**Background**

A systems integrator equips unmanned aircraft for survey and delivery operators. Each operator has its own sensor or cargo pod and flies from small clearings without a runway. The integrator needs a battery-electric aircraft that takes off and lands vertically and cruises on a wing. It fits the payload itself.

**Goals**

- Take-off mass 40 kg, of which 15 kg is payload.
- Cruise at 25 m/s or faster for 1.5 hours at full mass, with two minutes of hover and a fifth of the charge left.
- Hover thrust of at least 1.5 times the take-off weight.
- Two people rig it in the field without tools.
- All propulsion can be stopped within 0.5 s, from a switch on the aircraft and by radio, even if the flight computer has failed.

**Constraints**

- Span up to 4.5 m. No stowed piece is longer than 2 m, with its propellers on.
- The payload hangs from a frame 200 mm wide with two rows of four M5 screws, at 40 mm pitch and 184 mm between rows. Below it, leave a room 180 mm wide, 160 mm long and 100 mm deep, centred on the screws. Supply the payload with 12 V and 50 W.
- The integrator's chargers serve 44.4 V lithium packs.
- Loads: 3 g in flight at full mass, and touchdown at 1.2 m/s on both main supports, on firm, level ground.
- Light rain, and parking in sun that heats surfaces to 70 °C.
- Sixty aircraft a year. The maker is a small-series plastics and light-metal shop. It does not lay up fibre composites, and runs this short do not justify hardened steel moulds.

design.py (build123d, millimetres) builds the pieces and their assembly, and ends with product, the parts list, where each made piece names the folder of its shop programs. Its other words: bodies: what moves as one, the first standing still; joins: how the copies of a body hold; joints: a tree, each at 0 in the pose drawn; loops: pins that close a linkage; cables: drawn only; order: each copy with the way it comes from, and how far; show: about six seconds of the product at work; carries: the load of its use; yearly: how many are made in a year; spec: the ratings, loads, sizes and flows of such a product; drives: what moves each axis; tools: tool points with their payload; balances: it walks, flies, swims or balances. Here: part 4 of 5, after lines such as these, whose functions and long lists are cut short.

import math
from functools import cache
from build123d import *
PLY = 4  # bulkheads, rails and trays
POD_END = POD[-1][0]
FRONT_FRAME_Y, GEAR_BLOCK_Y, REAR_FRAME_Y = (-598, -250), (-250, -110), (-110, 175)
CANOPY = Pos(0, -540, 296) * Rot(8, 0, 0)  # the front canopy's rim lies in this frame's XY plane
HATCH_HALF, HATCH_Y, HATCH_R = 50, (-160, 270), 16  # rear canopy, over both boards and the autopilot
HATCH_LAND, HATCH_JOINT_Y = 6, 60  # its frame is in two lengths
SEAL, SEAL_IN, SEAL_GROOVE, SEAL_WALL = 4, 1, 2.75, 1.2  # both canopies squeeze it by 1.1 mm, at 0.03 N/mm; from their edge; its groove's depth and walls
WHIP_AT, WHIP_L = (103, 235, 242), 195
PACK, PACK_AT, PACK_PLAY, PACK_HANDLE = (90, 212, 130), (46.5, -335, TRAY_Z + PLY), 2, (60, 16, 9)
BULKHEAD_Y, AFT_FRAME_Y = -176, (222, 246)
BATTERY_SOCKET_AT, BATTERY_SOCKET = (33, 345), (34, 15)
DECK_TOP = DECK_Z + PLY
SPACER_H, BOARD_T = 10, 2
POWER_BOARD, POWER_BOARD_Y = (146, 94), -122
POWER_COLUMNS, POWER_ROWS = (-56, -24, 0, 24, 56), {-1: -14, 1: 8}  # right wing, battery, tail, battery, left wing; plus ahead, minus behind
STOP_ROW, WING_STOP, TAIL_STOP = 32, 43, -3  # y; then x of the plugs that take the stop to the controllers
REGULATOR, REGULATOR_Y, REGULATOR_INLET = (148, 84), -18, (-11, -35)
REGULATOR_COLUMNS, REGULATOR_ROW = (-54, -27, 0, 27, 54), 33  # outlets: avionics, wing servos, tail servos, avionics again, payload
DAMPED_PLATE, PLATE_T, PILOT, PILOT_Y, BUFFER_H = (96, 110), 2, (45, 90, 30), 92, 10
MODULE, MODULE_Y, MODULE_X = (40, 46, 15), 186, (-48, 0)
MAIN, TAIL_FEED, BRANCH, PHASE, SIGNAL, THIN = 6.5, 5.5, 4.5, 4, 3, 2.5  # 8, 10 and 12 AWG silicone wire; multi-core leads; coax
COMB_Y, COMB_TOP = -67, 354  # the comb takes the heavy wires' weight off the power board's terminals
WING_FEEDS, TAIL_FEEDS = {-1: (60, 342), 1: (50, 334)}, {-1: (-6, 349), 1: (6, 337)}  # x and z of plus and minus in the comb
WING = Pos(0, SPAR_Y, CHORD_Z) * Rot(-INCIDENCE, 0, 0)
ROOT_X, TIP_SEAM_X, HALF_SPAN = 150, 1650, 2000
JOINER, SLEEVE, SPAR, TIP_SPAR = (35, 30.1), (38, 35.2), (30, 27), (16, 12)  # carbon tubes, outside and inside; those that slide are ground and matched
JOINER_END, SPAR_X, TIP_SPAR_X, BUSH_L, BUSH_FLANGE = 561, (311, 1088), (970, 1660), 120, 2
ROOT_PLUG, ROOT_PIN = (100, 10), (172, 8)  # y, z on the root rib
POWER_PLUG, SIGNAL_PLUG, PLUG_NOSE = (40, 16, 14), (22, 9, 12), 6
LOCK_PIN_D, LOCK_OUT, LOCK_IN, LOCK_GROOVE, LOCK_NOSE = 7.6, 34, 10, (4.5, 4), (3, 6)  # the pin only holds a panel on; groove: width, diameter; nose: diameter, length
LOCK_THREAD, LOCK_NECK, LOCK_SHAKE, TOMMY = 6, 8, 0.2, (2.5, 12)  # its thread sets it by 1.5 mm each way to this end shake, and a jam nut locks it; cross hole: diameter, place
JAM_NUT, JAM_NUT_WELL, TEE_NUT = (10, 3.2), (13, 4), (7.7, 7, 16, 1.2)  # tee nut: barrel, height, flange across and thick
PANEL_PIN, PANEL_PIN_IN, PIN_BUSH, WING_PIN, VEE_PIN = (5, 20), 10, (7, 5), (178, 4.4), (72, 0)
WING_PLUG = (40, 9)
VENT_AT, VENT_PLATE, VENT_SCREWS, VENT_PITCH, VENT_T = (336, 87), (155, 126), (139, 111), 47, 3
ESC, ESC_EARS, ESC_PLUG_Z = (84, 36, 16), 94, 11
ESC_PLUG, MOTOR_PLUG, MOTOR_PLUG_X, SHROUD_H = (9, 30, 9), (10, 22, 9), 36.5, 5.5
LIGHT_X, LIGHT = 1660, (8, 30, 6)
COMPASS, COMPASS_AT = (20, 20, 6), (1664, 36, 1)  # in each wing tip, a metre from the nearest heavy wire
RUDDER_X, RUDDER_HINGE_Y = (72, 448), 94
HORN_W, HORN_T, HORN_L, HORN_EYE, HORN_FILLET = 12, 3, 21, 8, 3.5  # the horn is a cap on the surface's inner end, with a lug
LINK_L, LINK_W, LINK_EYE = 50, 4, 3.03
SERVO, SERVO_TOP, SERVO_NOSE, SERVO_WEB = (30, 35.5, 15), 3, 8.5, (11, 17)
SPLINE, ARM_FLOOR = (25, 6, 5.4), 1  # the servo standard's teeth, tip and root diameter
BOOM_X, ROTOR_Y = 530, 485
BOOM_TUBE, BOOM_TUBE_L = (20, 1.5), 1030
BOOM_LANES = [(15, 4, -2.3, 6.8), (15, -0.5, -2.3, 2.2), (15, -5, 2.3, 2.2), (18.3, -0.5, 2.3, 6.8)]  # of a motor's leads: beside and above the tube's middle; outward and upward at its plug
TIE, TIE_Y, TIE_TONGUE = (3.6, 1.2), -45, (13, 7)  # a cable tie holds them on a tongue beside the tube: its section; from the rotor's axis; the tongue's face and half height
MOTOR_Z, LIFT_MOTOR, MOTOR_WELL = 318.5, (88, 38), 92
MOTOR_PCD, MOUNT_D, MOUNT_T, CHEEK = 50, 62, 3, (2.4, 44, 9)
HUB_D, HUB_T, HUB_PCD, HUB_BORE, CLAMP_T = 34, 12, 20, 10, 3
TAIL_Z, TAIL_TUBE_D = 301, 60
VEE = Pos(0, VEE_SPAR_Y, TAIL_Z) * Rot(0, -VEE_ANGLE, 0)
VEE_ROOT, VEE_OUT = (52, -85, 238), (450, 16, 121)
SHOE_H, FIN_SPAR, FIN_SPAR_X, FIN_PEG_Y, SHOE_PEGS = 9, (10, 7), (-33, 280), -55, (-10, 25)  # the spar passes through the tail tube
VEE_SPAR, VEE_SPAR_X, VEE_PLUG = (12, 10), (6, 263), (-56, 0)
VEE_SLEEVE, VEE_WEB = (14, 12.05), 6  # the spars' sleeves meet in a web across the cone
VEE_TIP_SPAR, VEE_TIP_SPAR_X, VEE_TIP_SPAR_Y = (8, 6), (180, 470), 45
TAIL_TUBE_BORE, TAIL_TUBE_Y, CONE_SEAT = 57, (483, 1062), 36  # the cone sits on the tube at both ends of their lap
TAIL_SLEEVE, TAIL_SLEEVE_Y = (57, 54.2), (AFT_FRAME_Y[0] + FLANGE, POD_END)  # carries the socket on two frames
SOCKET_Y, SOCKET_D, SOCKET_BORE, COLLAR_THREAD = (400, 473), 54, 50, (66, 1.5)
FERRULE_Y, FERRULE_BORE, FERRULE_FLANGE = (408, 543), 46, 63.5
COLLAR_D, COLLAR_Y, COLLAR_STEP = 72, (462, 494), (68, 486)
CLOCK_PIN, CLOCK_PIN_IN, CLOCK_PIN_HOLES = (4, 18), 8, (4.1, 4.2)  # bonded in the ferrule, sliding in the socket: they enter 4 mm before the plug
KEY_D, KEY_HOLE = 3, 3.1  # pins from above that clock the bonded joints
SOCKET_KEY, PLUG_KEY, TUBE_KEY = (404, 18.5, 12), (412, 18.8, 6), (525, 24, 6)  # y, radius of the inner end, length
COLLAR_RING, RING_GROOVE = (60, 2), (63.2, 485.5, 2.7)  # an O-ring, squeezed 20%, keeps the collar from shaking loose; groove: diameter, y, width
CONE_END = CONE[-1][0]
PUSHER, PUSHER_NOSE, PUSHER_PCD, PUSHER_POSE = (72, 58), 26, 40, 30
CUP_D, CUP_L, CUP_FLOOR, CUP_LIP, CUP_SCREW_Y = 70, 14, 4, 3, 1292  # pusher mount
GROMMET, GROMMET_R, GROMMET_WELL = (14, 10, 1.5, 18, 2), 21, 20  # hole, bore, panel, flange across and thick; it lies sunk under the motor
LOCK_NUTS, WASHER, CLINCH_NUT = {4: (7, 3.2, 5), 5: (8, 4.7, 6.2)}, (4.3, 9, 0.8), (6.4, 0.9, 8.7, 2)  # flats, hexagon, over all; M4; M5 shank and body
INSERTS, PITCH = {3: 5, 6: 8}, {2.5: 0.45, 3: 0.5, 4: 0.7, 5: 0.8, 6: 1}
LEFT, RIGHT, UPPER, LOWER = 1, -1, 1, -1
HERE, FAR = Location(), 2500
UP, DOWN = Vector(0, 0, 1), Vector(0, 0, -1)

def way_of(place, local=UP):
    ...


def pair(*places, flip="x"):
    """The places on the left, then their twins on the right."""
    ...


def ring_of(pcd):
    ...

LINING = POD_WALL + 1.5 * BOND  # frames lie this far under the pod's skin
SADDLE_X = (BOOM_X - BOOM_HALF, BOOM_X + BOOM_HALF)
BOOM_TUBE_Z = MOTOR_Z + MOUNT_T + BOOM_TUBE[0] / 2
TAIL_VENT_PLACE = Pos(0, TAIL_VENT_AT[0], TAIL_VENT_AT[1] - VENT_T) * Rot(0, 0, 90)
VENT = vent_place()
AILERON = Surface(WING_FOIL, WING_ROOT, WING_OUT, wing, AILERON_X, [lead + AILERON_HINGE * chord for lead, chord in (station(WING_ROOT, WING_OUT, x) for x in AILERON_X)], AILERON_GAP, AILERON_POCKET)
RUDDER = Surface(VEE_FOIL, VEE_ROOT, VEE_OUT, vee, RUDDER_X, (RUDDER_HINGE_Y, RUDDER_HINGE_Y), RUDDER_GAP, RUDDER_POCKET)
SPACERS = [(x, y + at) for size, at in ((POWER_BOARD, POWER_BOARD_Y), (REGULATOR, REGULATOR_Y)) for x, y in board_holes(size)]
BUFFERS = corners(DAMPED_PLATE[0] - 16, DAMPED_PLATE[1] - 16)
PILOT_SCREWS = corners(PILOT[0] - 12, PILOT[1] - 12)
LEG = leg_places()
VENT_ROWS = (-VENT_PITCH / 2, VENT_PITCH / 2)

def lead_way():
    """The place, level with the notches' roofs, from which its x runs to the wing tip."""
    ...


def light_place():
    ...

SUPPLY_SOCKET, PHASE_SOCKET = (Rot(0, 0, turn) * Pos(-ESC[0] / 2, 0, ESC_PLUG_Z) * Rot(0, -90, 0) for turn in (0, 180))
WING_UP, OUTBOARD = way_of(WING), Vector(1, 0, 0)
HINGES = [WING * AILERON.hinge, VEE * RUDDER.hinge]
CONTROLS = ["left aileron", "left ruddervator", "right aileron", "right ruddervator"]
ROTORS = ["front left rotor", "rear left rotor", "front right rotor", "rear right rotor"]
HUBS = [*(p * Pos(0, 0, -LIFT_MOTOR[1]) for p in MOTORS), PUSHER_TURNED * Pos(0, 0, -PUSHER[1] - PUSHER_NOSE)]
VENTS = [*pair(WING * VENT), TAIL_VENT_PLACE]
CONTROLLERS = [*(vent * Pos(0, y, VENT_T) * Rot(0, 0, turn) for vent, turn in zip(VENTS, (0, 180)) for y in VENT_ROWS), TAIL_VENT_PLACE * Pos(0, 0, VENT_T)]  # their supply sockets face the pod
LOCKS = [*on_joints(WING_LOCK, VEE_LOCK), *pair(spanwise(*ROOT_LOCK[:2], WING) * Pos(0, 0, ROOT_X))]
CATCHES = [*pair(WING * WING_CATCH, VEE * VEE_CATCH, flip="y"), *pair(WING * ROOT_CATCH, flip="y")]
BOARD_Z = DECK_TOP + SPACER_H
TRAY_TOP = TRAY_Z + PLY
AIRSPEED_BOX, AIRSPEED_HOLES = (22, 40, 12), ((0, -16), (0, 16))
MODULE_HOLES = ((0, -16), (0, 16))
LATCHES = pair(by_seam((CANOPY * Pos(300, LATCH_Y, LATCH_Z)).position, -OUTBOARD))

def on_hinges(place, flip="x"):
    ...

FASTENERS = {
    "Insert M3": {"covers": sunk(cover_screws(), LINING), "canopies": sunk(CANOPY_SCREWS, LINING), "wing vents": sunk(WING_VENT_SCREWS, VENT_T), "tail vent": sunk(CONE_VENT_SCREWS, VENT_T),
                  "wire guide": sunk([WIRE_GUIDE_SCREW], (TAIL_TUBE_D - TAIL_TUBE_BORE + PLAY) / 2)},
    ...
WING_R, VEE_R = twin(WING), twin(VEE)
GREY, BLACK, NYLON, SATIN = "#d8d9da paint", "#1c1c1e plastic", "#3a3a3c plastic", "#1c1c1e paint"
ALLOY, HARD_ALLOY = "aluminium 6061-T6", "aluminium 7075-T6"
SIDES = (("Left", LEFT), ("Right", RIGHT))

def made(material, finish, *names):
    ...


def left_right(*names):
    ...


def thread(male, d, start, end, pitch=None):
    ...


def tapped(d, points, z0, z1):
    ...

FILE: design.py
def bought(name, finish, material, grams, threads=()):
    return {"bought": name, "finish": finish, "material": material, "grams": grams, **({"threads": list(threads)} if threads else {})}


def carbon(size, length, note=""):
    grams = round(math.pi / 4 * (size[0] ** 2 - size[1] ** 2) * length * 1.55e-3)
    return bought(f"carbon fibre tube {size[0]} x {size[1]}, {length:.0f} long{note}", BLACK, "carbon fibre", grams)


MATCHED, PATCH = ", ground and matched to 0.02, ends chamfered", " with nylon patch"
LIFT_UNIT = "brushless outrunner motor 8120, 120 KV, 48 V, 55 A continuous, 100 A and 4 kW peak, with Hall sensor for the propeller lock and a socket in its base"
PUSHER_UNIT = "brushless outrunner motor 6035, 190 KV, 48 V, 40 A continuous, 80 A and 3 kW peak"
SERVO_UNIT = "brushless wing servo 15 mm, steel gears, 12 V, 2.5 A, 2.5 N m"
LATCH_UNIT = "miniature draw latch with keeper"
CATCH_UNIT = "push-button panel latch for a grooved pin of 7.5 to 8 mm, sprung slide, 600 N"
SEAL_STRIP = f"self-adhesive hollow silicone D-seal {SEAL} x {SEAL}, wall 0.5, 40 Shore A"
DRIVE_PLUG = "keyed latching plug with strain relief, "
PROPELLER = "carbon propeller 31 x 10 inch, "
pieces = {
    **made("PC", GREY, *left_right("pod shell", *(f"{part} {face} skin" for part in ("inner", "outer", "tail") for face in ("upper", "lower"))),
           "Front canopy", "Rear canopy", "Front belly cover", "Rear belly cover", "Aft belly"),
    **made("PA12", GREY, *left_right("boom saddle", "wing tip", "inner aileron", "outer aileron"), "Gear block", "Boom arm", "Tail cone", "Ventral fin", "Tail tip", "Ruddervator", "Tail servo rib"),
    **made("PA12", NYLON, *left_right("root rib", "vent frame", "servo rib", "hinge rib", "end rib"), "Front belly frame", "Rear belly frame", "Canopy frame",
           "Canopy hoop", "Front hatch frame", "Rear hatch frame", "Nose block", "Aft frame", "Cable comb", "Tail bulkhead", "Spar bush", "Tail hinge rib", "Wire guide"),
    **made("PA12", BLACK, "Foot", "Fin shoe"),
    **made("plywood", "plywood", "Battery tray", "Battery stop", "Main bulkhead", "Side rail", "Deck", "Pod rib", "Inner aileron web", "Outer aileron web", "Tail web", "Outer tail web"),
    **made("foam", "#f1efe6 plastic", *left_right(*(f"{name} core" for name in ("inner", "first", "second", "third"))), "Inner tail core", "Outer tail core"),  # rigid structural foam
    **made("rubber NR", "black rubber", "Gear pad"),
    **made(HARD_ALLOY, GREY, "Landing gear"),
    **made(ALLOY, GREY, "Wing vent plate"),
    **made(ALLOY, SATIN, "Tail vent plate", "Damped plate", *left_right("aileron horn", "ruddervator horn"), "Propeller clamp", "Motor mount"),
    **made(ALLOY, "aluminium", "Payload rail", "Pusher mount", "Hanger", "Nut plate"),
    **made(HARD_ALLOY, "aluminium", "Tail socket", "Tail ferrule", "Tail collar"),
    **made("stainless steel 303", "stainless steel", "Lock pin"),
    **made("FR4", "#1d5c33 plastic", "Power board", "Regulator board"),
    "Joiner": carbon(JOINER, 2 * JOINER_END, MATCHED),
    "Pod sleeve": carbon(SLEEVE, 2 * (ROOT_X - LINING), MATCHED),
    "Wing sleeve": carbon(SLEEVE, JOINER_END - ROOT_X, MATCHED),
    "Main spar": carbon(SPAR, SPAR_X[1] - SPAR_X[0], MATCHED),
    "Tip spar": carbon(TIP_SPAR, TIP_SPAR_X[1] - TIP_SPAR_X[0]),
    "Tail sleeve": carbon(TAIL_SLEEVE, TAIL_SLEEVE_Y[1] - TAIL_SLEEVE_Y[0], ", drilled"),
    "Tail tube": carbon((TAIL_TUBE_D, TAIL_TUBE_BORE), TAIL_TUBE_Y[1] - TAIL_TUBE_Y[0], ", drilled"),
    "Tail spar": carbon(VEE_SPAR, VEE_SPAR_X[1] - VEE_SPAR_X[0], MATCHED),
    "Tail spar sleeve": carbon(VEE_SLEEVE, VEE_ROOT[0] - VEE_SPAR_X[0], MATCHED),
    "Tail tip spar": carbon(VEE_TIP_SPAR, VEE_TIP_SPAR_X[1] - VEE_TIP_SPAR_X[0]),
    "Fin spar": carbon(FIN_SPAR, FIN_SPAR_X[1] - FIN_SPAR_X[0]),
    "Boom tube": bought(f"square carbon fibre tube 20 x 20 x 1.5, {BOOM_TUBE_L} long, drilled", BLACK, "carbon fibre", 177),
    "Aileron hinge rod": bought(f"carbon fibre rod 4, ground h6, {AILERON.rod_length} long", BLACK, "carbon fibre", 14),
    "Ruddervator hinge rod": bought(f"carbon fibre rod 4, ground h6, {RUDDER.rod_length} long", BLACK, "carbon fibre", 8),
    "Hinge bush": bought("flanged plain bush 4 x 5.5 x 6, flange 9.5, plastic", NYLON, "filled pa6 with solid lubricant", 0.15),
    "Incidence pin": {"bought": "ISO2338 8x32"},
    "Panel pin": {"bought": "ISO2338 {}x{}".format(*PANEL_PIN)},
    "Panel pin bush": bought("wrapped composite bush 5 x 7 x 5", "tin-plated steel", "mild steel strip with sintered bronze and PTFE lining", 0.7),
    "Clocking pin": {"bought": "ISO2338 {}x{}".format(*CLOCK_PIN)},
    "Socket key": {"bought": f"ISO2338 {KEY_D}x{SOCKET_KEY[2]}"},
    "Ferrule key": {"bought": f"ISO2338 {KEY_D}x{PLUG_KEY[2]}"},
    "Panel latch": bought(CATCH_UNIT, "aluminium", "aluminium", 14),
    "Latch slide": bought(CATCH_UNIT, "stainless steel", "stainless steel", 6),
    "Jam nut": {"bought": f"ISO4035 M{LOCK_THREAD}"},
    "Tee nut": bought("tee nut M6 x 7 for bonding, plain flange 16", "zinc steel", "mild steel", 2.4, tapped(LOCK_THREAD, [(0, 0)], TEE_NUT[3] - TEE_NUT[1], TEE_NUT[3])),
    "Hatch gasket": bought(SEAL_STRIP + ", 1010 long", "black rubber", "silicone", 8),
    "Canopy gasket": bought(SEAL_STRIP + ", 1170 long", "black rubber", "silicone", 9),
    "Collar ring": {"bought": "ORING {}x{}".format(*COLLAR_RING)},
    "Grommet": {**bought("rubber grommet for a 14 mm hole, 14 x 10, 1.5 mm panel", "black rubber", "rubber", 1), "flexible": True},
    "Lift stator": bought(LIFT_UNIT, BLACK, "aluminium", 360, tapped(4, ring_of(MOTOR_PCD), 0, -7)),
    "Lift rotor": bought(LIFT_UNIT, "#2a2a2c paint", "aluminium", 220, tapped(3, ring_of(HUB_PCD), -LIFT_MOTOR[1], 6 - LIFT_MOTOR[1])),
    "Pusher stator": bought(PUSHER_UNIT, BLACK, "aluminium", 350, tapped(4, ring_of(PUSHER_PCD), 0, -7)),
    "Pusher rotor": bought(PUSHER_UNIT, "#2a2a2c paint", "aluminium", 230, tapped(3, ring_of(HUB_PCD), -PUSHER[1] - PUSHER_NOSE, 6 - PUSHER[1] - PUSHER_NOSE)),
    "Anticlockwise propeller": bought(PROPELLER + "anticlockwise", BLACK, "carbon fibre", 105),
    "Clockwise propeller": bought(PROPELLER + "clockwise", BLACK, "carbon fibre", 105),
    "Pusher propeller": bought("carbon propeller 22 x 13 inch, pusher", BLACK, "carbon fibre", 80),
    "Speed controller": bought("brushless speed controller 48 V 120 A, isolated CAN, isolated 12 V stop input, potted, with heat sink, propeller lock and unlike sockets for supply and motor", BLACK, "aluminium", 110),
    "Supply plug": bought(DRIVE_PLUG + "2 x 60 A, 120 A peak, and 4 signal contacts, 60 V", "#e0a81c plastic", "PA6-GF30", 8),
    "Phase plug": bought(DRIVE_PLUG + "3 x 60 A, 120 A peak, and 4 signal contacts, 60 V", "#2456a8 plastic", "PA6-GF30", 8),
    "Motor plug": bought(DRIVE_PLUG + "angled, 3 x 60 A, 120 A peak, and 4 signal contacts, 60 V", "#2456a8 plastic", "PA6-GF30", 8),
    "Cable tie": {**bought("cable tie 3.6 x 140, nylon, 180 N", BLACK, "pa66", 0.71), "flexible": True},
    "Servo case": bought(SERVO_UNIT, "#8a1f1f paint", "aluminium", 38),
    "Servo output": bought(SERVO_UNIT, "steel", "steel", 2, [thread(False, 2.5, (ARM_FLOOR - HORN_T, 0, 0), (4, 0, 0))]),
    "Servo arm": bought("aluminium servo arm, 25 teeth, 21 mm", SATIN, "aluminium", 2, [thread(False, 2.5, (-HORN_T, 0, -HORN_L), (0, 0, -HORN_L))]),
    "Pushrod": bought("M3 pushrod with two ball links, brass balls, 50 mm", "stainless steel", "brass", 4),
    "Link screw": bought("shoulder screw M2.5, shoulder 3 x 4.4, class 12.9, zinc flake," + PATCH, "zinc steel", "alloy steel 42CrMo4", 0.6, [thread(True, 2.5, (0, 0, 0), (0, 0, -3))]),
    "Wing socket": bought("blind-mate socket, floating 0.5 mm, 2 x 110 A, 200 A peak, and 8 signal contacts, 60 V", BLACK, "PA6-GF30", 18),
    "Wing plug": bought("blind-mate plug, 2 x 110 A, 200 A peak, and 8 signal contacts, 60 V", BLACK, "PA6-GF30", 20),
    "Servo socket": bought("keyed socket, floating 0.5 mm, 6 contacts, 10 A", "#2c7a3f plastic", "PA6-GF30", 3),
    "Servo plug": bought("keyed plug, 6 contacts, 10 A", "#2c7a3f plastic", "PA6-GF30", 3),
    "Tail receptacle": bought("round keyed aviation socket, 2 x 80 A and 8 signal contacts, 60 V", BLACK, "PA6-GF30", 28),
    "Tail plug": bought("round keyed aviation plug, 2 x 80 A and 8 signal contacts, 60 V", BLACK, "PA6-GF30", 30),
    "Battery": bought("lithium battery pack 12S, 44.4 V, 30 Ah, with 200 A fuse, protection board and thermistor", "#30343a plastic", "lithium cells", 5000),
    "Battery strap": bought("hook-and-loop strap 25 x 700", BLACK, "fabric", 15),
    "Battery socket": bought("anti-spark panel socket, 2 poles, 110 A, 250 A peak, with a leading 5.6 ohm precharge contact", "#e0a81c plastic", "PA6-GF30", 14),
    "Battery plug": bought("anti-spark plug, 2 poles, 110 A, 250 A peak", "#e0a81c plastic", "PA6-GF30", 14),
    "Autopilot": bought("autopilot 5 V 3 W, with inertial sensors, barometer, two supply inputs and two CAN buses", "#d9681e paint", "aluminium", 75, tapped(3, PILOT_SCREWS, 0, 6)),
    "Data radio": bought("data radio module 5 V 5 W, two antenna sockets, two-pole latching stop relay", "aluminium", "aluminium", 40, tapped(3, MODULE_HOLES, 0, 6)),
    "Satellite receiver": bought("satellite receiver module 5 V 1 W, RTK, two antenna sockets", SATIN, "aluminium", 35, tapped(3, MODULE_HOLES, 0, 6)),
    "Airspeed sensor": bought("differential pressure sensor module 5 V, CAN", SATIN, "aluminium", 14, tapped(3, AIRSPEED_HOLES, 0, 6)),
    "Compass": bought("compass module 12 V, CAN, two sockets", BLACK, "ABS", 6),
    "Arming switch": bought("latching push switch 12 mm, two poles, 36 V 2 A, IP67 with panel seal", "#c0281e plastic", "stainless steel", 9, [thread(True, 12, (0, 0, 0), (0, 0, -12), 0.75)]),
    "Switch nut": bought("panel nut M12 x 0.75", "stainless steel", "stainless steel", 1, [thread(False, 12, (0, 0, 0), (0, 0, 2.5), 0.75)]),
    "Gel mount": bought("silicone gel mount 10 x 10 M3, two tapped holes, 0.5 N/mm", "#7fa8d6 plastic", "silicone", 2,
                        [*tapped(3, [(0, 0)], 0, 4.5), *tapped(3, [(0, 0)], BUFFER_H, BUFFER_H - 4.5)]),
    "Spacer": bought(f"hexagon standoff M3 x {SPACER_H}, tapped through", "brass", "brass", 1.6, tapped(3, [(0, 0)], 0, SPACER_H)),
    "Pitot probe": bought("pitot-static probe 7 x 147", "#77787a paint", "aluminium", 12),
    "Satellite antenna": bought("helical satellite antenna 24 x 64, stud M6", BLACK, "ABS", 19, [thread(True, 6, (0, 0, 0), (0, 0, -INSERTS[6]))]),
    "Whip antenna": bought("elbow whip antenna 195 mm, bulkhead stud", BLACK, "ABS", 20, [thread(True, 6, (0, 0, 0), (-10, 0, 0))]),
    "Antenna nut": {"bought": "ISO4035 M6"},
    "Canopy latch": bought(LATCH_UNIT, "stainless steel", "stainless steel", 5),
    "Latch keeper": bought(LATCH_UNIT, "stainless steel", "stainless steel", 1),
    "Red light": bought("navigation light LED module, red, 12 V 1 W", "#c8102e plastic", "PC", 3),
    "Green light": bought("navigation light LED module, green, 12 V 1 W", "#22c02a plastic", "PC", 3),
    **{f"Insert M{d}": {"bought": f"INSERT M{d}x{length}"} for d, length in INSERTS.items()},
    **{f"Cap screw {size}": {"bought": f"ISO4762 {size}{PATCH}", "finish": "blackened steel"} for size in ("M3x5", "M3x20", "M4x8", "M4x10")},
    "Cap screw M4x14": {"bought": "ISO4762 M4x14", "finish": "blackened steel"},
    "Thumb screw M3": bought("knurled sealing thumb screw M3 x 6, low, O-ring under its head," + PATCH, "stainless steel", "stainless steel", 2.5, [thread(True, 3, (0, 0, 0), (0, 0, -6))]),
    "Button screw M3x8": {"bought": "ISO7380 M3x8" + PATCH, "finish": "blackened steel"},
    "Button screw M5x30": {"bought": "ISO7380 M5x30", "finish": "blackened steel"},
    "Countersunk screw M3x10": {"bought": "ISO10642 M3x10" + PATCH, "finish": "blackened steel"},
    "Set screw M3x5": {"bought": "ISO4026 M3x5" + PATCH},
    **{f"Lock nut M{d}": {"bought": f"ISO10511 M{d}"} for d in LOCK_NUTS},
    "Washer M4": {"bought": "ISO7089 M4"},
    "Clinch nut M5": {"bought": "CLINCH M5"},
    "Servo screw": {"bought": "TAPPING 2.2x6.5"},
    "Arm screw": {"bought": "ISO7380 M2.5x5" + PATCH},
}
pieces["Lock pin"]["threads"] = [thread(True, LOCK_THREAD, (0, 0, -LOCK_IN), (0, 0, LOCK_NECK - 2))]
pieces["Tail socket"]["threads"] = [thread(True, COLLAR_THREAD[0], (0, 0, SOCKET_Y[1]), (0, 0, POD_END), COLLAR_THREAD[1])]
pieces["Tail collar"]["threads"] = [thread(False, COLLAR_THREAD[0], (0, 0, COLLAR_Y[0]), (0, 0, SOCKET_Y[1]), COLLAR_THREAD[1])]


def used(name, use):
    """The copies of a fastener in one use, each with its place."""
    first = 1
    for key, places in FASTENERS[name].items():
        if key == use:
            return [(f"{name}-{first + k}", place) for k, place in enumerate(places)]
        first += len(places)


def names(name, use):
    return [copy for copy, _ in used(name, use)]


def numbers(vector):
    return [round(v, 5) for v in Vector(vector)]


# Bodies, joints and drives

bodies, joints, loops, drives, joins = {"frame": ["Gear block-1"]}, [], [], [], []
PROPELLERS = ["Anticlockwise propeller-1", "Clockwise propeller-1", "Clockwise propeller-2", "Anticlockwise propeller-2", "Pusher propeller-1"]
for k, name in enumerate([*ROTORS, "pusher"]):
    stator, rotor = (f"Lift stator-{k + 1}", f"Lift rotor-{k + 1}") if k < 4 else ("Pusher stator-1", "Pusher rotor-1")
    bodies[name] = [rotor, PROPELLERS[k], f"Propeller clamp-{k + 1}", *names("Cap screw M3x20", "propellers")[4 * k:4 * k + 4]]
    joints.append({"name": name, "type": "hinge", "on": "frame", "moves": name, "at": numbers(HUBS[k].position), "axis": numbers(way_of(HUBS[k]))})
    drives.append({"joint": name, "by": [stator, rotor], **({"rated": 4.3, "peak": 7.9, "speed": 27000} if k < 4 else {"rated": 2, "peak": 4, "speed": 42000})})

FLAPS = [["Left inner aileron-1", "Left outer aileron-1"], ["Ruddervator-1"], ["Right inner aileron-1", "Right outer aileron-1"], ["Ruddervator-2"]]
HORNS = [f"{name.capitalize()} horn-1" for name in CONTROLS]
RODS = ["Aileron hinge rod-1", "Ruddervator hinge rod-1", "Aileron hinge rod-2", "Ruddervator hinge rod-2"]
for k, name in enumerate(CONTROLS):
    spot = lambda y, z: numbers(on_hinges(Pos(-HORN_T - LINK_W / 2, y, z))[k].position)
    axis, swing, link_screws = numbers(way_of(on_hinges(HERE)[k], (1, 0, 0))), (20, 25)[k % 2], names("Link screw", name)
    bodies[name] = [*FLAPS[k], HORNS[k], RODS[k], *names("Set screw M3x5", name), link_screws[1]]
    bodies[name + " servo"] = [f"Servo output-{k + 1}", f"Servo arm-{k + 1}", *names("Arm screw", name), link_screws[0]]
    bodies[name + " pushrod"] = [f"Pushrod-{k + 1}"]
    joints += [{"name": name, "type": "hinge", "on": "frame", "moves": name, "at": spot(0, 0), "axis": axis, "range": [-swing, swing]},
               {"name": name + " pushrod", "type": "hinge", "on": name, "moves": name + " pushrod", "at": spot(0, -HORN_L), "axis": axis},
               {"name": name + " servo", "type": "hinge", "on": "frame", "moves": name + " servo", "at": spot(-LINK_L, 0), "axis": axis}]
    loops.append({"between": [name + " pushrod", name + " servo"], "at": spot(-LINK_L, -HORN_L), "axis": axis})
    drives.append({"joint": name, "by": [f"Servo case-{k + 1}", f"Servo output-{k + 1}"], "rated": 1, "peak": 2.5, "speed": 460})
    joins.append([HORNS[k], FLAPS[k][0], "glue"])
    if len(FLAPS[k]) == 2:
        joins.append([*FLAPS[k], "glue"])


def glue(to, *copies):
    joins.extend([copy, to, "glue"] for copy in copies)


def heat_set(host, inserts):
    joins.extend([insert, host, "press"] for insert in inserts)  # their knurls are melted into the nylon


def put(copies, way=None, travel=60):
    copies = [copies] if isinstance(copies, str) else list(copies)
    return {"put": copies, "from": numbers(way), "travel": travel} if way is not None else {"put": copies}


def along(copies, *moves):
    return {"put": [copies], "path": [numbers(move) for move in moves]}


def driven(fasteners, travel=12):
    """Steps that bring fasteners in along their own axes, those that come the same way together."""
    ways = {}
    for copy, place in fasteners:
        ways.setdefault(tuple(round(v, 3) for v in way_of(place)), (place, []))[1].append(copy)
    return [put(copies, way_of(place), travel) for place, copies in ways.values()]


def group(name, *steps):
    return {"group": name, "steps": list(steps)}


AHEAD, AFT = Vector(0, -1, 0), Vector(0, 1, 0)


def catch_step(k):
    """At rigging, the pin's nose pushes the sprung slide aside, and the slide snaps into its groove."""
    joins.append([f"Latch slide-{k + 1}", f"Lock pin-{k + 1}", "snap"])
    return put([f"Panel latch-{k + 1}", f"Latch slide-{k + 1}"], way_of(CATCHES[k]), 30)


def lock_pin_steps(k):
    """The pin is screwed in with its jam nut, and set at the first rigging."""
    out = way_of(LOCKS[k])
    return [group(f"lock pin {k + 1}", put(f"Lock pin-{k + 1}"), put(f"Jam nut-{k + 1}", -out, 15)), put(f"@lock pin {k + 1}", out, 15)]


def joint_steps(k, host):
    """What an outer wing or a V panel meets on the saddle or the cone."""
    fittings = [f"Servo socket-{k + 1}", f"Panel pin bush-{k + 1}"]
    glue(host, *fittings)
    heat_set(host, names("Insert M6", CONTROLS[k]))
    return [put([*fittings, *names("Insert M6", CONTROLS[k])], way_of(LOCKS[k]), 20), *lock_pin_steps(k)]


def controller_plate(name, plate, numbers_):
    normal = way_of(CONTROLLERS[numbers_[0]])
    screws, plugs = used("Cap screw M3x5", "controllers"), []
    for k in numbers_:
        for plug, socket in ((f"Supply plug-{k + 1}", SUPPLY_SOCKET), (f"Phase plug-{k + 1}", PHASE_SOCKET)):
            joins.append([plug, f"Speed controller-{k + 1}", "snap"])
            plugs.append((plug, CONTROLLERS[k] * socket))
    return group(name, put(plate), put([f"Speed controller-{k + 1}" for k in numbers_], normal, 20), *driven([screws[2 * k + i] for k in numbers_ for i in (0, 1)]), *driven(plugs))


def propeller_steps(k):
    away = -way_of(HUBS[k])
    return [put(PROPELLERS[k], away, 30), put(f"Propeller clamp-{k + 1}", away, 20), *driven(used("Cap screw M3x20", "propellers")[4 * k:4 * k + 4], 25)]


def panel_steps(k, rib, ribs, last, cores, webs, spar, threaded, lower, upper):
    """A detachable panel: spars, cores, ribs and tip are threaded on from the tip, with a mandrel in the hinge's seats, then webs and skins are bonded to them; the control surface and its rod go in dry."""
    name, n, hinge = CONTROLS[k], k + 1, on_hinges(HERE)[k]
    frame = pair(WING, VEE)[k]
    side = 1 if k < 2 else -1
    normal, out, span, aft = way_of(frame), way_of(frame, (side, 0, 0)), way_of(hinge, (side, 0, 0)), way_of(hinge, (0, 1, 0))
    glue(rib, f"Panel latch-{n}", f"Servo plug-{n}", f"Panel pin-{n}", spar)
    glue(lower, upper, rib, *ribs, *cores, *webs)
    glue(upper, rib, *ribs, *cores, *webs)
    glue(ribs[0], spar, *cores[:2], *webs)
    glue(cores[0], spar, webs[0])
    glue(cores[1], webs[1])
    joins.extend([bush, host, "press"] for bush, host in zip(names("Hinge bush", name), (rib, ribs[0], last)))
    return [
        group(name + " rib", put(rib), put([f"Servo case-{n}", f"Servo output-{n}"], -span, 70), *driven(used("Servo screw", name), 40),
              along(f"Servo arm-{n}", -span * 4.8, -normal * 40), *driven(used("Arm screw", name), 30), catch_step(k), put([f"Servo plug-{n}", f"Panel pin-{n}"], -out, 30)),
        group(name + " flap", put(FLAPS[k][0]), put(HORNS[k], -span, 20), *(put(flap, span, 20) for flap in FLAPS[k][1:])),
        group(name + " panel", put("@" + name + " rib"), *(put(copy, out, travel) for copy, travel in threaded), put(webs, aft), put(lower, -normal), put(upper, normal),
              *driven(used("Hinge bush", name), 8), put("@" + name + " flap", aft, 100), put(RODS[k], -span, 720), *driven(used("Set screw M3x5", name)),
              put(f"Pushrod-{n}", -way_of(hinge), 30), *driven(used("Link screw", name), 10)),
    ]

def wing_steps(word, side):
    i, k, out = (1, 0, OUTBOARD) if side == LEFT else (2, 2, -OUTBOARD)
    own = lambda name: f"{word} {name}-1"
    saddle, root, tube, sleeve = own("boom saddle"), own("root rib"), f"Boom tube-{i}", f"Wing sleeve-{i}"
    inner_skins, cores = (own("inner lower skin"), own("inner upper skin")), [own(f"{name} core") for name in ("first", "second", "third")]
    vent_inserts, vent_screws = (used(name, "wing vents")[4 * i - 4:4 * i] for name in ("Insert M3", "Button screw M3x8"))
    light = ("Red light-1", "Green light-1")[i - 1]
    glue(root, *inner_skins, sleeve, f"Incidence pin-{i}", f"Wing plug-{i}", f"Panel latch-{4 + i}")
    glue(saddle, *inner_skins, sleeve, tube)
    glue(own("inner core"), *inner_skins, sleeve, saddle)
    glue(own("inner lower skin"), own("inner upper skin"), own("vent frame"))
    glue(own("wing tip"), own("outer lower skin"), own("outer upper skin"), cores[2], f"Tip spar-{i}", light, f"Compass-{i}")
    glue(f"Spar bush-{i}", f"Main spar-{i}", f"Tip spar-{i}")
    glue(f"Tip spar-{i}", own("end rib"), *cores[1:])
    glue(own("end rib"), *cores[1:], f"Outer aileron web-{i}")
    glue(f"Main spar-{i}", cores[1])
    glue(own("servo rib"), f"Inner aileron web-{i}")
    heat_set(own("vent frame"), [copy for copy, _ in vent_inserts])
    motors, rotors = [], []
    for r, way in ((k, AHEAD), (k + 1, AFT)):
        glue(tube, f"Boom arm-{r + 1}", f"Motor mount-{r + 1}", f"Nut plate-{r + 1}")
        glue(saddle, f"Boom arm-{r + 1}")
        joins.extend([[f"Motor plug-{r + 1}", f"Lift stator-{r + 1}", "snap"], [f"Cable tie-{r + 1}", tube, "tie"]])
        motors.append(group(ROTORS[r] + " motor", put([f"Lift stator-{r + 1}", f"Lift rotor-{r + 1}"]), put(f"Motor plug-{r + 1}", UP, 15)))
        rotors += [put(f"Nut plate-{r + 1}", way), put(f"Boom arm-{r + 1}", way, 320), put(f"Motor mount-{r + 1}", DOWN, 40), *driven(used("Countersunk screw M3x10", "mounts")[3 * r:3 * r + 3]),
                   {"put": [f"Cable tie-{r + 1}"], "in_place": "tied"}, put(f"@{ROTORS[r]} motor", DOWN, 55), *driven(used("Cap screw M4x8", "motors")[4 * r:4 * r + 4], 45), *propeller_steps(r)]
    return [
        controller_plate(word + " controllers", f"Wing vent plate-{i}", (k, k + 1)), *motors,
        group(word + " root", put(root), put([f"Incidence pin-{i}", f"Wing plug-{i}"], -out, 30), catch_step(3 + i)),
        group(word + " inner wing", put(own("inner lower skin")), put(own("vent frame"), WING_UP), *driven(vent_inserts), put(f"@{word} root", WING_UP), put(own("inner core"), WING_UP), put(saddle, out, 30),
              put(sleeve, -out, 430), put(own("inner upper skin"), WING_UP), *joint_steps(k, saddle),
              put(f"@{word} controllers", -way_of(VENTS[i - 1]), 40), *driven(vent_screws), put(tube, AHEAD, 760), *rotors),
        group(word + " spar", put(f"Main spar-{i}"), put(f"Spar bush-{i}", out, 130), put(f"Tip spar-{i}", out, 130)),
        group(word + " tip", put(own("wing tip")), put(f"Compass-{i}", -out, 40), put(light, -way_of(WING * light_place()), 15)),
        *panel_steps(k, own("servo rib"), [own("hinge rib"), own("end rib")], own("end rib"), cores, [f"Inner aileron web-{i}", f"Outer aileron web-{i}"], f"Main spar-{i}",
                     [(f"@{word} spar", 320), *((copy, 1050) for copy in (cores[0], own("hinge rib"), cores[1], own("end rib"), cores[2])), (f"@{word} tip", 40)], own("outer lower skin"), own("outer upper skin")),
    ]


def vee_steps(word, side):
    i, k = (1, 1) if side == LEFT else (2, 3)
    lower, upper = f"{word} tail lower skin-1", f"{word} tail upper skin-1"
    cores, webs, tip_spar = [f"Inner tail core-{i}", f"Outer tail core-{i}"], [f"Tail web-{i}", f"Outer tail web-{i}"], f"Tail tip spar-{i}"
    glue(f"Tail tip-{i}", lower, upper, cores[1])
    glue(tip_spar, f"Tail tip-{i}", f"Tail hinge rib-{i}", *cores)
    glue(f"Tail servo rib-{i}", webs[0])
    glue("Tail cone-1", f"Tail spar sleeve-{i}")
    threaded = [(f"Tail spar-{i}", 80), (cores[0], 160), (f"Tail hinge rib-{i}", 20), (tip_spar, 100), (cores[1], 220), (f"Tail tip-{i}", 40)]
    return panel_steps(k, f"Tail servo rib-{i}", [f"Tail hinge rib-{i}"], f"Tail tip-{i}", cores, webs, f"Tail spar-{i}", threaded, lower, upper)


def inserts_between(use, y0, y1):
    return [copy for copy, place in used("Insert M3", use) if y0 < place.position.Y < y1]


POD_FRAMES = ["Gear block-1", "Front belly frame-1", "Rear belly frame-1", "Canopy frame-1", "Canopy hoop-1", "Front hatch frame-1", "Rear hatch frame-1", "Nose block-1", "Aft frame-1", "Tail bulkhead-1"]
for i, (word, side) in enumerate(SIDES, 1):
    glue(f"{word} pod shell-1", *POD_FRAMES, "Main bulkhead-1", "Aft belly-1", f"Pod rib-{i}", f"Canopy latch-{i}")
    glue(f"Side rail-{i}", "Main bulkhead-1", "Deck-1", "Aft frame-1", "Pod sleeve-1", f"Hanger-{i}")
    glue(f"Pod rib-{i}", "Pod sleeve-1", f"Wing socket-{i}", f"Tee nut-{i}")
    glue("Pod sleeve-1", f"Hanger-{i}")
    glue("Landing gear-1", f"Foot-{i}")
    glue("Battery tray-1", f"Battery stop-{i}")
    glue("Main bulkhead-1", f"Battery socket-{i}")
    glue("Front canopy-1", f"Latch keeper-{i}")
    joins += [[nut, f"Payload rail-{i}", "press"] for nut in names("Clinch nut M5", "payload")[4 * i - 4:4 * i]]  # the rail's metal flows into an undercut in the shank
    joins.append([f"Battery plug-{i}", f"Battery socket-{i}", "press"])  # held by its sprung contacts, and pulled by hand
    joins += [[f"Battery strap-{i}", held, "tie"] for held in ("Battery-1", "Battery-2", "Battery tray-1")]  # closed by hook and loop
glue("Left pod shell-1", "Right pod shell-1")
glue("Gear block-1", "Front belly frame-1", "Rear belly frame-1", "Main bulkhead-1", "Battery tray-1", *names("Lock nut M5", "gear"))
glue("Front hatch frame-1", "Rear hatch frame-1", "Hatch gasket-1")
glue("Rear hatch frame-1", "Hatch gasket-1")
glue("Canopy hoop-1", "Canopy frame-1", "Canopy gasket-1")
glue("Canopy frame-1", "Canopy gasket-1")
glue("Deck-1", "Cable comb-1")
glue("Front belly frame-1", "Battery tray-1")
glue("Nose block-1", "Pitot probe-1")
glue("Tail sleeve-1", "Aft frame-1", "Tail bulkhead-1", "Tail socket-1")
glue("Tail socket-1", "Tail receptacle-1", "Socket key-1")
glue("Tail ferrule-1", "Tail tube-1", "Tail plug-1", "Clocking pin-1", "Clocking pin-2", "Ferrule key-1", "Ferrule key-2")
glue("Tail tube-1", "Fin spar-1")
glue("Tail cone-1", "Tail tube-1", "Fin spar-1", "Ventral fin-1")
glue("Ventral fin-1", "Fin spar-1", "Fin shoe-1")
for host, span in (("Front belly frame-1", FRONT_FRAME_Y), ("Gear block-1", GEAR_BLOCK_Y), ("Rear belly frame-1", REAR_FRAME_Y)):
    heat_set(host, inserts_between("covers", *span))
for host, span in (("Canopy hoop-1", (-FAR, HATCH_Y[0])), ("Front hatch frame-1", (HATCH_Y[0], HATCH_JOINT_Y)), ("Rear hatch frame-1", (HATCH_JOINT_Y, FAR))):
    heat_set(host, inserts_between("canopies", *span))
heat_set("Rear hatch frame-1", ["Insert M6-2"])
heat_set("Nose block-1", ["Insert M6-1"])
heat_set("Tail cone-1", names("Insert M3", "tail vent"))
heat_set("Wire guide-1", names("Insert M3", "wire guide"))

VEE_OUTS = [way_of(VEE, (1, 0, 0)), way_of(VEE_R, (-1, 0, 0))]
order = [
    put("Gear block-1"), put("Front belly frame-1", AHEAD), put("Rear belly frame-1", AFT), *driven(used("Insert M3", "covers")),
    group("gear", put("Landing gear-1"), *(put(f"Foot-{i}", way_of(place, (1, 0, 0)), 30) for i, place in enumerate(pair(LEG[-1], flip="y"), 1)), put(["Gear pad-1", "Gear pad-2"], UP, 10)),
    *driven(used("Lock nut M5", "gear"), 30), put("@gear", DOWN), *driven(used("Button screw M5x30", "gear"), 35),
    group("tray", put("Battery tray-1"), put(["Battery stop-1", "Battery stop-2", "Airspeed sensor-1"], UP, 20), *driven(used("Button screw M3x8", "airspeed"))),
    put("@tray", UP), put("Main bulkhead-1", UP), put(["Battery socket-1", "Battery socket-2"], AHEAD, 25),
    *(group(word + " rail", put(f"Payload rail-{i}"), *driven(used("Clinch nut M5", "payload")[4 * i - 4:4 * i]), put(f"Side rail-{i}", -side * OUTBOARD), put(f"Hanger-{i}", side * OUTBOARD),
            *(step for name in ("Cap screw M4x14", "Washer M4", "Lock nut M4") for step in driven(used(name, "rails")[3 * i - 3:3 * i], 16)))
      for i, (word, side) in enumerate(SIDES, 1)),
    group("autopilot", put("Damped plate-1"), put("Autopilot-1", UP), *driven(used("Cap screw M3x5", "autopilot"))),
    group("deck", put("Deck-1"), put([*(f"Spacer-{k + 1}" for k in range(len(SPACERS))), *(f"Gel mount-{k + 1}" for k in range(len(BUFFERS))), "Data radio-1", "Satellite receiver-1", "Cable comb-1"], UP, 30),
          *driven([*used("Button screw M3x8", "spacers"), *used("Button screw M3x8", "buffers"), *used("Button screw M3x8", "modules")]),
          put(["Power board-1", "Regulator board-1"], UP), put("@autopilot", UP), *driven([*used("Cap screw M3x5", "boards"), *used("Cap screw M3x5", "plate")]),
          put("@Left rail", OUTBOARD), put("@Right rail", -OUTBOARD), put("Aft frame-1", AFT)),
    put("@deck", AFT),
    *(group(word + " shell", put(f"{word} pod shell-1"), put(f"Pod rib-{i}", -side * OUTBOARD, 170), put(f"Tee nut-{i}", -side * OUTBOARD, 170), put(f"Wing socket-{i}", side * OUTBOARD, 25))
      for i, (word, side) in enumerate(SIDES, 1)),
    put("@Left shell", OUTBOARD, 200), put("Pod sleeve-1", -OUTBOARD, 320),
    group("canopy frame", put("Canopy frame-1"), put("Canopy hoop-1", way_of(CANOPY, AFT), 20), *driven(used("Insert M3", "canopies")[:1])),
    group("hatch frame", put("Rear hatch frame-1"), put("Front hatch frame-1", AHEAD, 20), *driven(used("Insert M3", "canopies")[1:]), put("Insert M6-2", UP, 15),
          put("Arming switch-1", UP, 30), put("Switch nut-1", DOWN, 25)),
    *(put(copy, -OUTBOARD, 280) for copy in ("@canopy frame", "@hatch frame", "Nose block-1", "Tail bulkhead-1")), put("Insert M6-1", UP, 15),
    put("@Right shell", -OUTBOARD, 200), put("Aft belly-1", DOWN), put("Hatch gasket-1", UP, 20), put("Canopy gasket-1", way_of(CANOPY), 70),
    group("tail socket", put("Tail socket-1"), put("Tail receptacle-1", AHEAD, 20), put("Tail sleeve-1", AHEAD, 80), put("Socket key-1", UP, 15)), put("@tail socket", AFT, 260),
    *lock_pin_steps(4), *lock_pin_steps(5), put("Pitot probe-1", AHEAD), put(["Satellite antenna-1", "Satellite antenna-2"], UP, 20), put("Whip antenna-1", OUTBOARD, 30), put("Whip antenna-2", -OUTBOARD, 30),
    *(along(f"Antenna nut-{i}", -side * OUTBOARD * 45, AHEAD * 150, DOWN * 120) for i, (_, side) in enumerate(SIDES, 1)),
    *(step for word, side in SIDES for step in (*wing_steps(word, side), *vee_steps(word, side))),
    controller_plate("tail controller", "Tail vent plate-1", (4,)),
    group("pusher", put("Pusher mount-1"), put("Grommet-1", AHEAD, 25), put(["Pusher stator-1", "Pusher rotor-1"], AFT, 30), *driven(used("Cap screw M4x10", "pusher"), 25)),
    group("collar", put("Tail collar-1"), put("Collar ring-1", AFT, 15)),
    group("wire guide", put("Wire guide-1"), *driven(used("Insert M3", "wire guide"))),
    group("tail tube", put("Tail tube-1"), put("@wire guide", AFT, 220), *driven(used("Button screw M3x8", "wire guide"))),
    group("ferrule", put("Tail ferrule-1"), put(["Clocking pin-1", "Clocking pin-2", "Tail plug-1"], AHEAD, 25), put("Ferrule key-1", UP, 10)),
    group("tail", put("Tail cone-1"), *driven(used("Insert M3", "tail vent")), *(put(f"Tail spar sleeve-{i}", out, 55) for i, out in enumerate(VEE_OUTS, 1)), *joint_steps(1, "Tail cone-1"), *joint_steps(3, "Tail cone-1"),
          put("@tail tube", AHEAD, 180), put("Fin spar-1", DOWN, 100), put("Ventral fin-1", DOWN, 250), put("Fin shoe-1", DOWN, 15), put("@collar", AHEAD, 40), put("@ferrule", AHEAD, 80),
          put("Ferrule key-2", UP, 10), put("@tail controller", DOWN, 30), *driven(used("Button screw M3x8", "tail vent")), put("@pusher", AFT, 30), *driven(used("Button screw M3x8", "pusher mount")),
          *propeller_steps(4)),
    # Rigging, as in the field, without tools: each panel is pushed home until its latch shuts
    put("Joiner-1", OUTBOARD, 720), put("@Left inner wing", OUTBOARD, 430), put("@Right inner wing", -OUTBOARD, 430),
    put("@left aileron panel", OUTBOARD, 290), put("@right aileron panel", -OUTBOARD, 290), put("@tail", AFT, 90),
    put("@left ruddervator panel", VEE_OUTS[0], 60), put("@right ruddervator panel", VEE_OUTS[1], 60),
    put("Battery-1", UP, 200), put("Battery-2", UP, 200), {"put": ["Battery strap-1", "Battery strap-2"], "in_place": "tied"}, put(["Battery plug-1", "Battery plug-2"], AHEAD, 12),
    # Covers last; the latches are bonded on with the canopy shut
    put(["Front belly cover-1", "Rear belly cover-1"], DOWN, 40), *driven(used("Button screw M3x8", "covers")),
    put("Front canopy-1", way_of(CANOPY), 90), put("Rear canopy-1", UP, 30), *driven(used("Thumb screw M3", "canopies")),
    *(put([f"Canopy latch-{i}", f"Latch keeper-{i}"], way_of(place), 15) for i, place in enumerate(LATCHES, 1)),
]

# Cables

RED_WIRE, BLACK_WIRE, SIGNAL_WIRE, BLUE_WIRE = "red rubber", "black rubber", "grey rubber", "blue rubber"
CORE, HOSE = 1.4, 3  # 20 AWG in PTFE; silicone hose
SUPPLY, SUPPLY_AND_SIGNAL = (RED_WIRE, BLACK_WIRE), (RED_WIRE, BLACK_WIRE, SIGNAL_WIRE)
STOP_PAIR = ("yellow rubber", BLACK_WIRE)
POLES = ((-1, RED_WIRE), (1, BLACK_WIRE))
BOARD_TOP, PILOT_PORT_Z, MODULE_PORT_Z = BOARD_Z + BOARD_T, DECK_TOP + BUFFER_H + PLATE_T + PILOT[2] - 5.5, DECK_TOP + MODULE[2] - 5.5
PILOT_ENDS, MODULE_ENDS = ([y + end * (size[1] / 2 - 1.5) for end in (-1, 1)] for y, size in ((PILOT_Y, PILOT), (MODULE_Y, MODULE)))
RECEPTACLE_Y, TAIL_PLUG_Y = FERRULE_Y[0] - 14.2, FERRULE_Y[0] + 14
MOTOR_LOOP = (29, 41)  # beside and beyond a rotor's axis; it lets the motor come down out of its well with its plug
ESC_END = ESC[0] / 2 + ESC_PLUG[2]
ESC_LEAD_Z = VENT_T + ESC_PLUG_Z


def cable(d, finish, *points, side=LEFT):
    """Straight runs between the points, with bends of 3.3 diameters' radius."""
    spots = [Vector(side * p.X, p.Y, p.Z) for p in map(Vector, points)]
    ways = [(b - a).normalized() for a, b in zip(spots, spots[1:])]
    through = [(spots[0], ways[0])]
    for corner, before, after in zip(spots[1:], ways, ways[1:]):
        reach = 3.3 * d * math.tan(math.radians(before.get_angle(after)) / 2)
        through += [(corner - before * reach, before), (corner + after * reach, after)]
    return {"d": d, "finish": finish, "through": [["frame", numbers(spot), numbers(way)] for spot, way in [*through, (spots[-1], ways[-1])]]}


def lead(colours, *points, side=LEFT, core=CORE, room=SIGNAL):
    """Thin wires or hoses side by side, in the room of one round lead."""
    through = cable(room, None, *points, side=side)["through"]
    ways = [Vector(way) for _, _, way in through]
    across = [Plane((0, 0, 0), z_dir=ways[0]).x_dir * (room - core) / 2]
    for before, after in zip(ways, ways[1:]):
        across.append(across[-1] - (before + after) * (across[-1].dot(after) / (1 + before.dot(after))))
    for k, finish in enumerate(colours):
        turn = 2 * math.pi * k / len(colours)
        yield {"d": core, "finish": finish, "through": [[body, numbers(Vector(spot) + off * math.cos(turn) + Vector(way).cross(off) * math.sin(turn)), way] for (body, spot, way), off in zip(through, across)]}


def within(frame, *points):
    return [(frame * Pos(*point)).position for point in points]


def rising(x, y, z):
    """From a terminal on a board up to the height z."""
    return (x, y, BOARD_TOP), (x, y, z)


def into_wing(dy, dz):
    """From the side rail's window up to a contact of the wing socket."""
    y, z = ROOT_PLUG[0] + dy, ROOT_PLUG[1] + dz
    return within(WING, (ROOT_X - 29, y, z), (ROOT_X - POWER_PLUG[2], y, z))


def pod_cables(side):
    x0, z0 = BATTERY_SOCKET_AT
    for pole, finish in POLES:
        x, y = x0 + 6 * pole, POWER_BOARD_Y + POWER_ROWS[pole]
        yield cable(MAIN, finish, (x, -245, TRAY_TOP + PACK[2]), (x, -245, z0), (x, BULKHEAD_Y - 20, z0), side=side)
        yield cable(MAIN, finish, (x, BULKHEAD_Y + PLY + 12, z0), *rising(POWER_COLUMNS[3], y, z0)[::-1], side=side)
        (lane, z), turn = WING_FEEDS[pole], 55 + 9 * pole
        yield cable(MAIN, finish, *rising(POWER_COLUMNS[4], y, z), (lane, COMB_Y - 10, z), (lane, turn, z), (100, turn, z), *into_wing(12 * pole, 0), side=side)
    outlet = (side * REGULATOR_COLUMNS[1] + 2, REGULATOR_Y + REGULATOR_ROW)
    yield from lead(SUPPLY, *rising(*outlet, 321), (40, 30, 321), (98, 30, 321), (108, 57, 342), *into_wing(-3, -4), side=side)
    yield from lead(STOP_PAIR, *rising(WING_STOP, POWER_BOARD_Y + STOP_ROW, 323), (94, POWER_BOARD_Y + STOP_ROW, 323), (108, -10, 338), (108, 20, 384), (108, 59, 384), *into_wing(-3, 4), side=side)
    yield cable(SIGNAL, SIGNAL_WIRE, (12, PILOT_ENDS[0], PILOT_PORT_Z), (12, 24, PILOT_PORT_Z), (36, 22, 324), (100, 22, 324), (100, 60, 378), *into_wing(3, 4), side=side)
    x = side * MODULE_X[0] + 5
    yield cable(THIN, BLACK_WIRE, (x, MODULE_ENDS[1], MODULE_PORT_Z), (x, 252, MODULE_PORT_Z), (x, 252, 258), (70, *WHIP_AT[1:]), (WHIP_AT[0] - 10, *WHIP_AT[1:]), side=side)


def wing_cables(side):
    """The controllers' leads bow out under the core, so that their plate comes down far enough to unplug them."""
    vent, (plug_y, plug_z), plug_x = WING * VENT, ROOT_PLUG, ROOT_X + POWER_PLUG[2]
    for way, row, bow in zip((-1, 1), VENT_ROWS, (38, 147)):
        for d, finish, at in ((BRANCH, RED_WIRE, side), (SIGNAL, SIGNAL_WIRE, 0), (BRANCH, BLACK_WIRE, -side)):
            y = plug_y + 10 * way + 5 * at
            yield cable(d, finish, *within(WING, (plug_x, y, plug_z - 2), (179 - 2 * way * at, y, plug_z - 2), (222, bow + 9 * at, 6)),
                        *within(vent, (-70, row + 11 * at, ESC_LEAD_Z), (-ESC_END, row + 11 * at, ESC_LEAD_Z)), side=side)
        for k, (beside, above, wide, high) in enumerate(BOOM_LANES):
            across, x, z = row + way * (12 - 8 * k), BOOM_X - beside, BOOM_TUBE_Z + above
            entry = within(WING, (455, VENT_AT[1] + across, 8), (x, VENT_AT[1] + across, 8))
            near, beyond, far = (size + wide for size in (*MOTOR_LOOP, MOTOR_PLUG_X))
            loop = [(BOOM_X + dx, way * (ROTOR_Y + dy), MOTOR_Z + SHROUD_H + high) for dx, dy in ((-near, -20 - wide), (-near, beyond), (far, beyond), (far, MOTOR_PLUG[1] / 2))]
            yield cable(*((PHASE, BLUE_WIRE) if k < 3 else (THIN, SIGNAL_WIRE)), *within(vent, (ESC_END, across, ESC_LEAD_Z), (70, across, ESC_LEAD_Z)), *entry,
                        (x, entry[1].Y + way * 45, z), (x, way * (ROTOR_Y + TIE_Y + 8), z), *loop, side=side)
    (y, z), face, (compass_x, compass_y, compass_z) = WING_PLUG, SADDLE_X[1], COMPASS_AT
    yield from lead(SUPPLY_AND_SIGNAL, *within(WING, (plug_x, plug_y, plug_z + 4), (172, plug_y, plug_z + 4), (190, plug_y - 2, 8), (270, VENT_AT[1], 8), (528, VENT_AT[1], 10), (548, y, z),
                                               (face - SIGNAL_PLUG[2], y, z)), side=side)
    yield from lead(SUPPLY_AND_SIGNAL, *within(WING, (face + SIGNAL_PLUG[2], y + 4, z), (622, y + 4, z)), *within(HINGES[0], (52, -LINK_L - 15, 0), (SERVO_TOP + SERVO[0], -LINK_L - 15, 0)), side=side)
    yield from lead(SUPPLY_AND_SIGNAL, *within(WING, (face + SIGNAL_PLUG[2], y - 6, z), (601, y - 6, z)), *within(WING * lead_way(), (14, 0, -1.7), (1045, 0, -1.7)),
                    *within(WING, (compass_x - COMPASS[0] / 2, compass_y - 7, compass_z + 3)), side=side)
    yield from lead(SUPPLY, *within(WING, (compass_x + COMPASS[0] / 2, compass_y, compass_z + 3), (1690, compass_y, compass_z + 3), (1690, -39, 8)),
                    *within(WING * light_place(), (0, 0, LIGHT[2] + 10), (0, 0, LIGHT[2])), side=side)


def tail_cables():
    """The heavy leads lie in waves in the tube, and the phases in a loop in the cone: the controller comes down, and the pusher comes off, with their plugs in."""
    esc, mouth_y, mouth_z = TAIL_VENT_PLACE, AFT_FRAME_Y[0] - 7, TAIL_Z + 17
    waves = lambda x: [(x, 590 + 45 * k, TAIL_Z + 18 * way) for k, way in enumerate((0, 1, -1, 1, -1, 0))]
    for pole, finish in POLES:
        x, z = TAIL_FEEDS[pole]
        yield cable(TAIL_FEED, finish, *rising(POWER_COLUMNS[2], POWER_BOARD_Y + POWER_ROWS[pole], z), (x, COMB_Y - 10, z), (x, COMB_Y + 10, z), (x, 20, 350), (x, 150, 349),
                    (x, mouth_y, mouth_z), (x, 340, TAIL_Z), (x, RECEPTACLE_Y, TAIL_Z))
        yield cable(TAIL_FEED, finish, (x, TAIL_PLUG_Y, TAIL_Z), *waves(x), (15 * pole, 1000, TAIL_Z - 5), (15 * pole, 1070, TAIL_Z - 5), *within(esc, (-70, -11 * pole, ESC_LEAD_Z), (-ESC_END, -11 * pole, ESC_LEAD_Z)))
    yield from lead(SUPPLY, *rising(REGULATOR_COLUMNS[2], REGULATOR_Y + REGULATOR_ROW, 359), (-14, 150, 355), (-14, mouth_y, mouth_z), (-12, 300, 313), (0, 360, TAIL_Z + 9), (0, RECEPTACLE_Y, TAIL_Z + 9))
    yield from lead(STOP_PAIR, *rising(TAIL_STOP, POWER_BOARD_Y + STOP_ROW, 326), (TAIL_STOP, -50, 326), (16, -10, 340), (16, 20, 350), (16, 150, 352), (16, mouth_y, mouth_z), (12, 300, 313),
                    (8, 360, TAIL_Z + 8), (8, RECEPTACLE_Y, TAIL_Z + 8))
    yield cable(SIGNAL, SIGNAL_WIRE, (0, PILOT_ENDS[1], PILOT_PORT_Z), (0, 170, PILOT_PORT_Z), (0, mouth_y, mouth_z), (0, 340, TAIL_Z - 9), (0, RECEPTACLE_Y, TAIL_Z - 9))
    yield cable(SIGNAL, SIGNAL_WIRE, (0, TAIL_PLUG_Y, TAIL_Z - 9), *waves(0), (9, 1000, TAIL_Z - 11), (9, 1070, TAIL_Z - 11), *within(esc, (-70, 0, ESC_LEAD_Z), (-ESC_END, 0, ESC_LEAD_Z)))
    for fan, x, z in ((12.5, -2.3, -1.3), (-7.5, 0, 2.7), (-12.5, 2.3, -1.3)):
        loop = [(-fan, 1270, 324 - z), (x, 1236 + z, 324 - z), (x, 1236 + z, 288 + z), (x, CONE_END - 20, TAIL_Z - GROMMET_R + z), (x, CONE_END + CUP_LIP + 7, TAIL_Z - GROMMET_R + z)]
        yield cable(PHASE, BLUE_WIRE, *within(esc, (ESC_END, fan, ESC_LEAD_Z), (70, fan, ESC_LEAD_Z)), *loop)
    y, face = VEE_PLUG[0], VEE_ROOT[0]
    for side in (LEFT, RIGHT):
        yield from lead(SUPPLY_AND_SIGNAL, (5, TAIL_PLUG_Y, TAIL_Z + 8), (13, 560, TAIL_Z + 8), (13, 1066, TAIL_Z + 8), *within(VEE, (22, y, 0), (face - SIGNAL_PLUG[2], y, 0)), side=side)
        yield from lead(SUPPLY_AND_SIGNAL, *within(VEE, (face + SIGNAL_PLUG[2], y, 0), (104, y, 0), (109, -8, 8.2), (111, 8, 8.2), (123, 36, 0), (RUDDER_X[0] + SERVO_TOP + SERVO[0], 36, 0)), side=side)
